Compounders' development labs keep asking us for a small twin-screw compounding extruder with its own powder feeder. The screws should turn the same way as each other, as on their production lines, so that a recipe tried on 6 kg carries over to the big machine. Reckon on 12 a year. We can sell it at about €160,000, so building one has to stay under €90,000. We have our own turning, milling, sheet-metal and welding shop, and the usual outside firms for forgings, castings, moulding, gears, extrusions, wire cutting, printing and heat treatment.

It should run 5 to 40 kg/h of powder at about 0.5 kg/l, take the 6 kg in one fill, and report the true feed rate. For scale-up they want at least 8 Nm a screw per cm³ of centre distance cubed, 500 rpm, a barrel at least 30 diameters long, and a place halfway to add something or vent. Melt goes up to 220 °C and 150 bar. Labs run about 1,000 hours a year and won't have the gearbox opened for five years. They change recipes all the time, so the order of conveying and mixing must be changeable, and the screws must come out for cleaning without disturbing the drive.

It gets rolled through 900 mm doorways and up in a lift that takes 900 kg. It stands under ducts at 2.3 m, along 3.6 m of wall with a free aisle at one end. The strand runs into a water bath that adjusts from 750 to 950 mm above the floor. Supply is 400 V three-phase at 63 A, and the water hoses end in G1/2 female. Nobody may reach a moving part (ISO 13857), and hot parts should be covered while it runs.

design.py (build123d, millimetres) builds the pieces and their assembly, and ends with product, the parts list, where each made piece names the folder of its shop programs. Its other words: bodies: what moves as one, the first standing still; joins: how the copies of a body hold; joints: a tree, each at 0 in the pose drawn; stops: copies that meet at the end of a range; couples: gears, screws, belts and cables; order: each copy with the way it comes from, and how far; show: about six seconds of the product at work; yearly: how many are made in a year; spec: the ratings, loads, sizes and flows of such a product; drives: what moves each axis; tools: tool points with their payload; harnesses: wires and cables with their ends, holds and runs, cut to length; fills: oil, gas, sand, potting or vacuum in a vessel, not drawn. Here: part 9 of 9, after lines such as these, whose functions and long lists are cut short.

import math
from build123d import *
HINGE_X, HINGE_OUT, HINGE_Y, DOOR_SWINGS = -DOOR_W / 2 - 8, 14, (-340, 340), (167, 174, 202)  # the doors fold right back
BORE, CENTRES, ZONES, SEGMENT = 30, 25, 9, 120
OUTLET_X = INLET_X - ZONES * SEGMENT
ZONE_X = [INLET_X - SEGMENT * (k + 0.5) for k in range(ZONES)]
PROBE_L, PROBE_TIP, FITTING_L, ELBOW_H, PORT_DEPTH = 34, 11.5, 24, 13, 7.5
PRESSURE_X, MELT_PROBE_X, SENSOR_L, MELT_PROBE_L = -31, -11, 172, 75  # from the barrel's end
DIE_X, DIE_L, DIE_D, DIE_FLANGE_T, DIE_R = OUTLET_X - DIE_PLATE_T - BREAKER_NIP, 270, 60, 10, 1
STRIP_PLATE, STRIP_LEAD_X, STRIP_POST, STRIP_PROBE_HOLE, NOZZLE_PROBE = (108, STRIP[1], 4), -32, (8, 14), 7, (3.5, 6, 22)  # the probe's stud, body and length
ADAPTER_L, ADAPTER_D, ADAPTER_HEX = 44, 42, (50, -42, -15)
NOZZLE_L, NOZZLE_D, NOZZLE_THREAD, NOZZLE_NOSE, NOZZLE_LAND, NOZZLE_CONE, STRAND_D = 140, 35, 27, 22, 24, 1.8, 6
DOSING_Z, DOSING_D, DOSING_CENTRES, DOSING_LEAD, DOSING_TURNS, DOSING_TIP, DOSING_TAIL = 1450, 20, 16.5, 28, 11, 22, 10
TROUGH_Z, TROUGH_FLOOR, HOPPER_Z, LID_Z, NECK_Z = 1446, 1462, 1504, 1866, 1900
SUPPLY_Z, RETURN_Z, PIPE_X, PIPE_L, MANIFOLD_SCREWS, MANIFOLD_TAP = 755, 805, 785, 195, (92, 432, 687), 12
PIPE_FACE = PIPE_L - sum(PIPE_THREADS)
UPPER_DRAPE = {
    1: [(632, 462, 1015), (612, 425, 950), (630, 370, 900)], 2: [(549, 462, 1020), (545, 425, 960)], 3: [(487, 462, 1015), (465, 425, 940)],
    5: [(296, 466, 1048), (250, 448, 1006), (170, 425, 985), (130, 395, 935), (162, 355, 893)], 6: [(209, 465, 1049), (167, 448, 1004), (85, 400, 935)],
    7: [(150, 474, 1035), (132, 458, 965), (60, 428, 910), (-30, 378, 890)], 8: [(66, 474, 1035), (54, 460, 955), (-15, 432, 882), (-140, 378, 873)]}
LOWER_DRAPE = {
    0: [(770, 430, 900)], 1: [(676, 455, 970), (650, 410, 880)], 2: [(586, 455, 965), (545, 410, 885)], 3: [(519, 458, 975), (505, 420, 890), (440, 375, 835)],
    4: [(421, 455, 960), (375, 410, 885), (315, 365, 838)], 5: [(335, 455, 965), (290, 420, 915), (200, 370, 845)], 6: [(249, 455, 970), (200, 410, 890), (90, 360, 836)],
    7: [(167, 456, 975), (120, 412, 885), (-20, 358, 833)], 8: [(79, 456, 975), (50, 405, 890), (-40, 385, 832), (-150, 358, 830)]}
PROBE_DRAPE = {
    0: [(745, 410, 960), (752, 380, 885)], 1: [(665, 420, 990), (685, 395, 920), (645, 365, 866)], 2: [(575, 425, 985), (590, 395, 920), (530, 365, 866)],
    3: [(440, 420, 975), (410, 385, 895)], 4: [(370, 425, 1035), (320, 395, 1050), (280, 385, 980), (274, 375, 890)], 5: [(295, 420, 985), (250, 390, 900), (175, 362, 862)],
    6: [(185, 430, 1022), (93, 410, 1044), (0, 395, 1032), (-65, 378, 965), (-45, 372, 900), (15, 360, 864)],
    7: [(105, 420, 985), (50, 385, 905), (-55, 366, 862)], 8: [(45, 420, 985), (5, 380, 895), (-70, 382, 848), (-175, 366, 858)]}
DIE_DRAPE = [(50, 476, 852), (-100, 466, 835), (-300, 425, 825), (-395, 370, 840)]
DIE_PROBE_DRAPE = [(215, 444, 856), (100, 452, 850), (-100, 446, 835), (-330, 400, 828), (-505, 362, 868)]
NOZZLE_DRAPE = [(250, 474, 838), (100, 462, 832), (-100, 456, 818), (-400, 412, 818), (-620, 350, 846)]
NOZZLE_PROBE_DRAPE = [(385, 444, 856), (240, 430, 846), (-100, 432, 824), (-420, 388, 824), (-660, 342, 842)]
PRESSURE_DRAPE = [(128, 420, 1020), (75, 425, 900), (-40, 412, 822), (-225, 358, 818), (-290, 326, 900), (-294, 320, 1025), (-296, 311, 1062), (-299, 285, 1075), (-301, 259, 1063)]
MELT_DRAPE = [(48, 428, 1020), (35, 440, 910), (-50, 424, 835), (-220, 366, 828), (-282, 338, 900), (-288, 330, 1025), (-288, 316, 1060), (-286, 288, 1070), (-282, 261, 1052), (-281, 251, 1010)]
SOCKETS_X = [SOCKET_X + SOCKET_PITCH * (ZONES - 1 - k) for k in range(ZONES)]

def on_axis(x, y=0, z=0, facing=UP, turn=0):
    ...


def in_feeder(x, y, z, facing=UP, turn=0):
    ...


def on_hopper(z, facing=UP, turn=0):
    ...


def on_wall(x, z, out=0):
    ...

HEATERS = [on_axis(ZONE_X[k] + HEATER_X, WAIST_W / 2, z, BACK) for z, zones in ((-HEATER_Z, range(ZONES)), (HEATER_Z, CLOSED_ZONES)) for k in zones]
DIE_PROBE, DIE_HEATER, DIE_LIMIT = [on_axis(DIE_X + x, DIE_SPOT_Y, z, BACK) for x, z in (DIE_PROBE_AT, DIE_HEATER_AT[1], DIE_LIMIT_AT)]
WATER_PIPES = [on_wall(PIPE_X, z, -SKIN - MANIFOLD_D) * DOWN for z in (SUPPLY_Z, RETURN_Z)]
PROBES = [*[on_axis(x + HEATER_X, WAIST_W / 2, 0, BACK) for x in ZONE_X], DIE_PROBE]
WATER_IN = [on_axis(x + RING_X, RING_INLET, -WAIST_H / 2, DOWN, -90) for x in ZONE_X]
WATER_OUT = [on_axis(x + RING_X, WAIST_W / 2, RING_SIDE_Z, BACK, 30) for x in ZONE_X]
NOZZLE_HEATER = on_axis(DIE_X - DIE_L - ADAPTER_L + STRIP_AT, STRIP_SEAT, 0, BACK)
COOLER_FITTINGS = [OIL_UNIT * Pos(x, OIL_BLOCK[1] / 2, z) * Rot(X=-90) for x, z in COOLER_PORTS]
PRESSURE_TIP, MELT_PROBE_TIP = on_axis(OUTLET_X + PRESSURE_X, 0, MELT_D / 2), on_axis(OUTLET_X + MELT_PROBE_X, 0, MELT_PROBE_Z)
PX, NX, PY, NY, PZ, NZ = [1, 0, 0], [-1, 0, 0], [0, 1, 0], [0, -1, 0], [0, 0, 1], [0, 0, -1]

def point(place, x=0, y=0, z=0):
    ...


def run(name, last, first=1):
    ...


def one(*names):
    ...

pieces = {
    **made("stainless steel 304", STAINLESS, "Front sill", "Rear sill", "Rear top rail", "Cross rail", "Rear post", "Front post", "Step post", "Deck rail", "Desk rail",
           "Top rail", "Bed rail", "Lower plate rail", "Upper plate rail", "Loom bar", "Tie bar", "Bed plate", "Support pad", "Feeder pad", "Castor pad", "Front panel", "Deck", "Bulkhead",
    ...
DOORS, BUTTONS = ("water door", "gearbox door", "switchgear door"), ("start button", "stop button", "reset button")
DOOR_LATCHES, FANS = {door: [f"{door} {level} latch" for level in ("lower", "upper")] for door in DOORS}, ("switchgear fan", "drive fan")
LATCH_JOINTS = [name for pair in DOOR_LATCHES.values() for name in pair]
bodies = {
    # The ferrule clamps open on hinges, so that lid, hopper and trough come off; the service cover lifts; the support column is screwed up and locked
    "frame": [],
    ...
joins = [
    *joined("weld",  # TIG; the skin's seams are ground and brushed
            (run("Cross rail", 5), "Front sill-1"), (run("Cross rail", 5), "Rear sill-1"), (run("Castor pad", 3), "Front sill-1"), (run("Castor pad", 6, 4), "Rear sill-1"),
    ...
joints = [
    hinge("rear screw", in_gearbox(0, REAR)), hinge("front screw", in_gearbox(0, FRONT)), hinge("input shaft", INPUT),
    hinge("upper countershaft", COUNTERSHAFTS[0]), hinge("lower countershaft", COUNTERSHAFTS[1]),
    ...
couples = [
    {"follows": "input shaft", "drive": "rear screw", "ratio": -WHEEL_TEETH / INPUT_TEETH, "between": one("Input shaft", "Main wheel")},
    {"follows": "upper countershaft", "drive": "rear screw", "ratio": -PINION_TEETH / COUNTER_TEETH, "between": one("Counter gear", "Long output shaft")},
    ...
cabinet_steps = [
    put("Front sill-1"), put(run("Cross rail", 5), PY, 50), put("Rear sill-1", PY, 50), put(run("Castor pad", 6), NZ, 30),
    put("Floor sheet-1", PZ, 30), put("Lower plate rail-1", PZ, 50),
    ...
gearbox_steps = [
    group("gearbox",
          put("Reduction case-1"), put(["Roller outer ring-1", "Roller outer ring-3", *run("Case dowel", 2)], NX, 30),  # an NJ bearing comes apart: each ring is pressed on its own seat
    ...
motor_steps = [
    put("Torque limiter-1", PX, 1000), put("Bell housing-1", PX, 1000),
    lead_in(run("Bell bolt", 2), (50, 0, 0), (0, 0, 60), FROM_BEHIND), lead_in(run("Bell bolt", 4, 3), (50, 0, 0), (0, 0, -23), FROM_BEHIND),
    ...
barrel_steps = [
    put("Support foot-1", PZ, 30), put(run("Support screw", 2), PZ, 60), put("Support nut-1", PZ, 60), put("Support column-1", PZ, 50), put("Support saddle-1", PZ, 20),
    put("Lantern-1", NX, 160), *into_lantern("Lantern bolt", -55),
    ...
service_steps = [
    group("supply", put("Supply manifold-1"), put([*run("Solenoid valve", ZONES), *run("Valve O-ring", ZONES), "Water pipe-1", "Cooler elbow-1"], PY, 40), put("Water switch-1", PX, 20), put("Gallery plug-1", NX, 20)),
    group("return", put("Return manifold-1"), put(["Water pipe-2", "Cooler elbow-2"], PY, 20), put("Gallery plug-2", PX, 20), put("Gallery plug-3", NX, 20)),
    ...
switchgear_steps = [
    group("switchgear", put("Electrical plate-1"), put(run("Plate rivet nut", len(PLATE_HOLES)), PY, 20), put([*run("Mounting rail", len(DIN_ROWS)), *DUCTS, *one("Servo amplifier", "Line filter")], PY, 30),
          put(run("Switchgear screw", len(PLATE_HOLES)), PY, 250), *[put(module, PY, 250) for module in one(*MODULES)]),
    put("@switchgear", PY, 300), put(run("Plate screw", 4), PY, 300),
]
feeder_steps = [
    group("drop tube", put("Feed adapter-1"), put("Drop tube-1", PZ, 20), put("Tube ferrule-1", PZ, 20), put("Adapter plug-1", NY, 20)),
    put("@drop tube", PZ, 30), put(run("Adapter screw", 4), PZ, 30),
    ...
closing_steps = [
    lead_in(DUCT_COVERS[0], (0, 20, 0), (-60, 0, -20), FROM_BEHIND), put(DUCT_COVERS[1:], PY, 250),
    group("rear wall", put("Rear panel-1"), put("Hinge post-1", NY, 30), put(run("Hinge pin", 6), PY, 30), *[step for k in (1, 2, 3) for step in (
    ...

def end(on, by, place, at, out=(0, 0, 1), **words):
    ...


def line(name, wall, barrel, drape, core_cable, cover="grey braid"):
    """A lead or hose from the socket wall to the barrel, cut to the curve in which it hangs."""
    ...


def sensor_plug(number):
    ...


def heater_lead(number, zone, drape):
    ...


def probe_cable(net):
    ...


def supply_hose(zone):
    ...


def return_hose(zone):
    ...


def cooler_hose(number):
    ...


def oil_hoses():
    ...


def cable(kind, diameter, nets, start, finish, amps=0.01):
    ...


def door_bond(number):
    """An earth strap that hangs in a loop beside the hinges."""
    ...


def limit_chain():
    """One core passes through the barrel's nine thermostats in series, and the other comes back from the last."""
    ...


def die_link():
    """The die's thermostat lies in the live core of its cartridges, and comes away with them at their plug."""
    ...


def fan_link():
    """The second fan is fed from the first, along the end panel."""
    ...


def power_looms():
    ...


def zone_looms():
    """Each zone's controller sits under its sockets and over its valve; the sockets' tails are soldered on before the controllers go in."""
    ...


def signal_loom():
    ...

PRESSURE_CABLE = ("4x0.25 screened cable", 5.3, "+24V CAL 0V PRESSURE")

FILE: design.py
harnesses = [
    *power_looms(), *zone_looms(), signal_loom(), fan_link(), *limit_chain(), die_link(), *[door_bond(k) for k in range(len(DOORS))],
    *[heater_lead(number, zone, drape) for number, (zone, drape) in enumerate([*LOWER_DRAPE.items(), *UPPER_DRAPE.items(), (ZONES, DIE_DRAPE), (ZONES + 1, NOZZLE_DRAPE)], 1)],
    *[line(f"Thermocouple {k + 1}", sensor_plug(k + 1), end(f"Thermocouple-{k + 1}", "lead", PROBES[k], (0, 0, PROBE_L)), drape,
           cable(*probe_cable(f"T{k + 1}"), "wall.1", "barrel.1")) for k, drape in PROBE_DRAPE.items()],
    line("Die thermocouple", sensor_plug(ZONES + 3), end(f"Thermocouple-{ZONES + 1}", "lead", DIE_PROBE, (0, 0, PROBE_L)), DIE_PROBE_DRAPE,
         cable(*probe_cable(f"T{ZONES + 1}"), "wall.1", "barrel.1")),
    line("Nozzle thermocouple", sensor_plug(ZONES + 4), end("Nozzle thermocouple-1", "lead", NOZZLE_HEATER, (0, 0, NOZZLE_PROBE[2])), NOZZLE_PROBE_DRAPE,
         cable(*probe_cable(f"T{ZONES + 2}"), "wall.1", "barrel.1")),
    line("Melt pressure", sensor_plug(ZONES + 1), end("Pressure sensor-1", "M12 4", PRESSURE_TIP, (0, 0, SENSOR_L), drawn="Pressure plug-1"), PRESSURE_DRAPE,
         cable(*PRESSURE_CABLE, "wall.1", "barrel.1"), None),
    line("Melt temperature", sensor_plug(ZONES + 2), end("Melt probe-1", "lead", MELT_PROBE_TIP, (0, 0, MELT_PROBE_L)), MELT_DRAPE, cable(*probe_cable("MELT"), "wall.1", "barrel.1"), "braid"),
    *[hose(zone) for hose in (supply_hose, return_hose) for zone in range(ZONES)], cooler_hose(1), cooler_hose(2), *oil_hoses(),
]

product = {
    "name": "Twin-screw compounding extruder 30 mm",
    "yearly": 12,
    "pieces": pieces,
    "bodies": bodies,
    "joins": joins,
    "joints": joints,
    "stops": [{"joint": name, "at": swing, "between": [f"Door-{k}", rest]}
              for k, (name, swing, rest) in enumerate(zip(DOORS, DOOR_SWINGS, ("Water pipe-1", "Latch housing-5", "Rear panel-1")), 1)],
    "couples": couples,
    "drives": [
        # The motor turns the input shaft; these are its torques at both screws together, and the limiter sets the peak
        {"joint": "rear screw", "by": one("Motor case", "Motor shaft"), "rated": 300, "peak": 350, "speed": 3600, "brake": False},
        {"joint": "dosing drive", "by": one("Dosing motor case", "Dosing motor shaft"), "rated": 8, "peak": 16, "speed": 765, "brake": False},
        {"joint": "agitator", "by": one("Agitator motor case", "Agitator motor shaft"), "rated": 12, "peak": 20, "speed": 120, "brake": False},
        *[{"joint": name, "by": [f"Filter fan-{k}", f"Fan rotor-{k}"], "rated": 0.04, "peak": 0.08, "speed": 14400, "brake": False} for k, name in enumerate(FANS, 1)],
    ],
    "tools": [{"on": "Trough-1", "at": point(on_hopper(HOPPER_Z + 150)), "payload_kg": 12}],  # a hopper of powder
    "fills": [{"in": "Reduction case-1", "of": "mineral oil", "litres": 2.3}],  # to the sight glass while the pump runs, with gear chambers, hoses and oil unit full
    "harnesses": harnesses,
    "order": cabinet_steps + gearbox_steps + barrel_steps + switchgear_steps + motor_steps + service_steps + feeder_steps + closing_steps,
    "show": [
        {"move": {"main switch": -90, "start button": -4}, "seconds": 0.5},
        {"move": {"start button": 0}, "light": True, "seconds": 0.3},
        {"move": {"rear screw": -1440, "dosing drive": -720, "agitator": 360, **dict.fromkeys(FANS, 2880)}, "seconds": 4, "steady": True},
        {"move": {"stop button": -4}, "seconds": 0.2},
        {"move": {"stop button": 0, **dict.fromkeys(LATCH_JOINTS, 90)}, "seconds": 0.8},
        {"move": {name: 100 for name in DOORS}, "seconds": 1},
    ],
    "spec": {
        "size": [3200, 765, 2025],
        "grams": 740000,
        "volts": 400, "watts": 38000,
        "hot": dict.fromkeys([*run("Heater", len(HEATERS)), *one("Die heater", "Nozzle heater")], 400),  # at the cartridges; the zones are limited to 250
        "flows": [*[{"of": "water", "bar": 6, "in": point(WATER_IN[k], z=FITTING_L - 2), "out": point(WATER_OUT[k], z=FITTING_L - 2), "bore": 5} for k in (0, 2)],
                  {"of": "water", "bar": 6, "in": point(COOLER_FITTINGS[0], z=FITTING_L - 2), "out": point(COOLER_FITTINGS[1], z=FITTING_L - 2), "bore": 5},
                  {"of": "water", "bar": 6, "in": point(on_wall(SOCKETS_X[0], RETURN_Z, FITTING_L - 4)), "out": point(WATER_PIPES[1], z=PIPE_FACE), "bore": 4},
                  {"of": "polymer melt", "bar": 200, "in": point(on_axis(OUTLET_X - 18)), "out": point(on_axis(DIE_X - DIE_L - ADAPTER_L - NOZZLE_L + 3)), "bore": 5},
                  {"of": "powder", "bar": 0, "in": point(in_feeder(0, 0, DOSING_Z)), "out": point(on_axis(ZONE_X[0], 0, BORE)), "bore": 25}],
        "work": [{"drive": "rear screw", "by": "motor", "out": "front screw", "travel": 360, "newtons": 150000, "rated": 300000}],
        "mates": [["Bell housing-1", "IEC 132 B5 bell"], *[[f"Water pipe-{k}", "G1/2 male", point(place, z=PIPE_FACE), PY] for k, place in enumerate(WATER_PIPES, 1)]],
        "loads": [{"joint": "rear screw", "newton_metres": 150}, {"joint": "front screw", "newton_metres": 150}, {"in": "Die plate-1", "bar": 200}, {"in": "Supply manifold-1", "bar": 6}],
    },
}
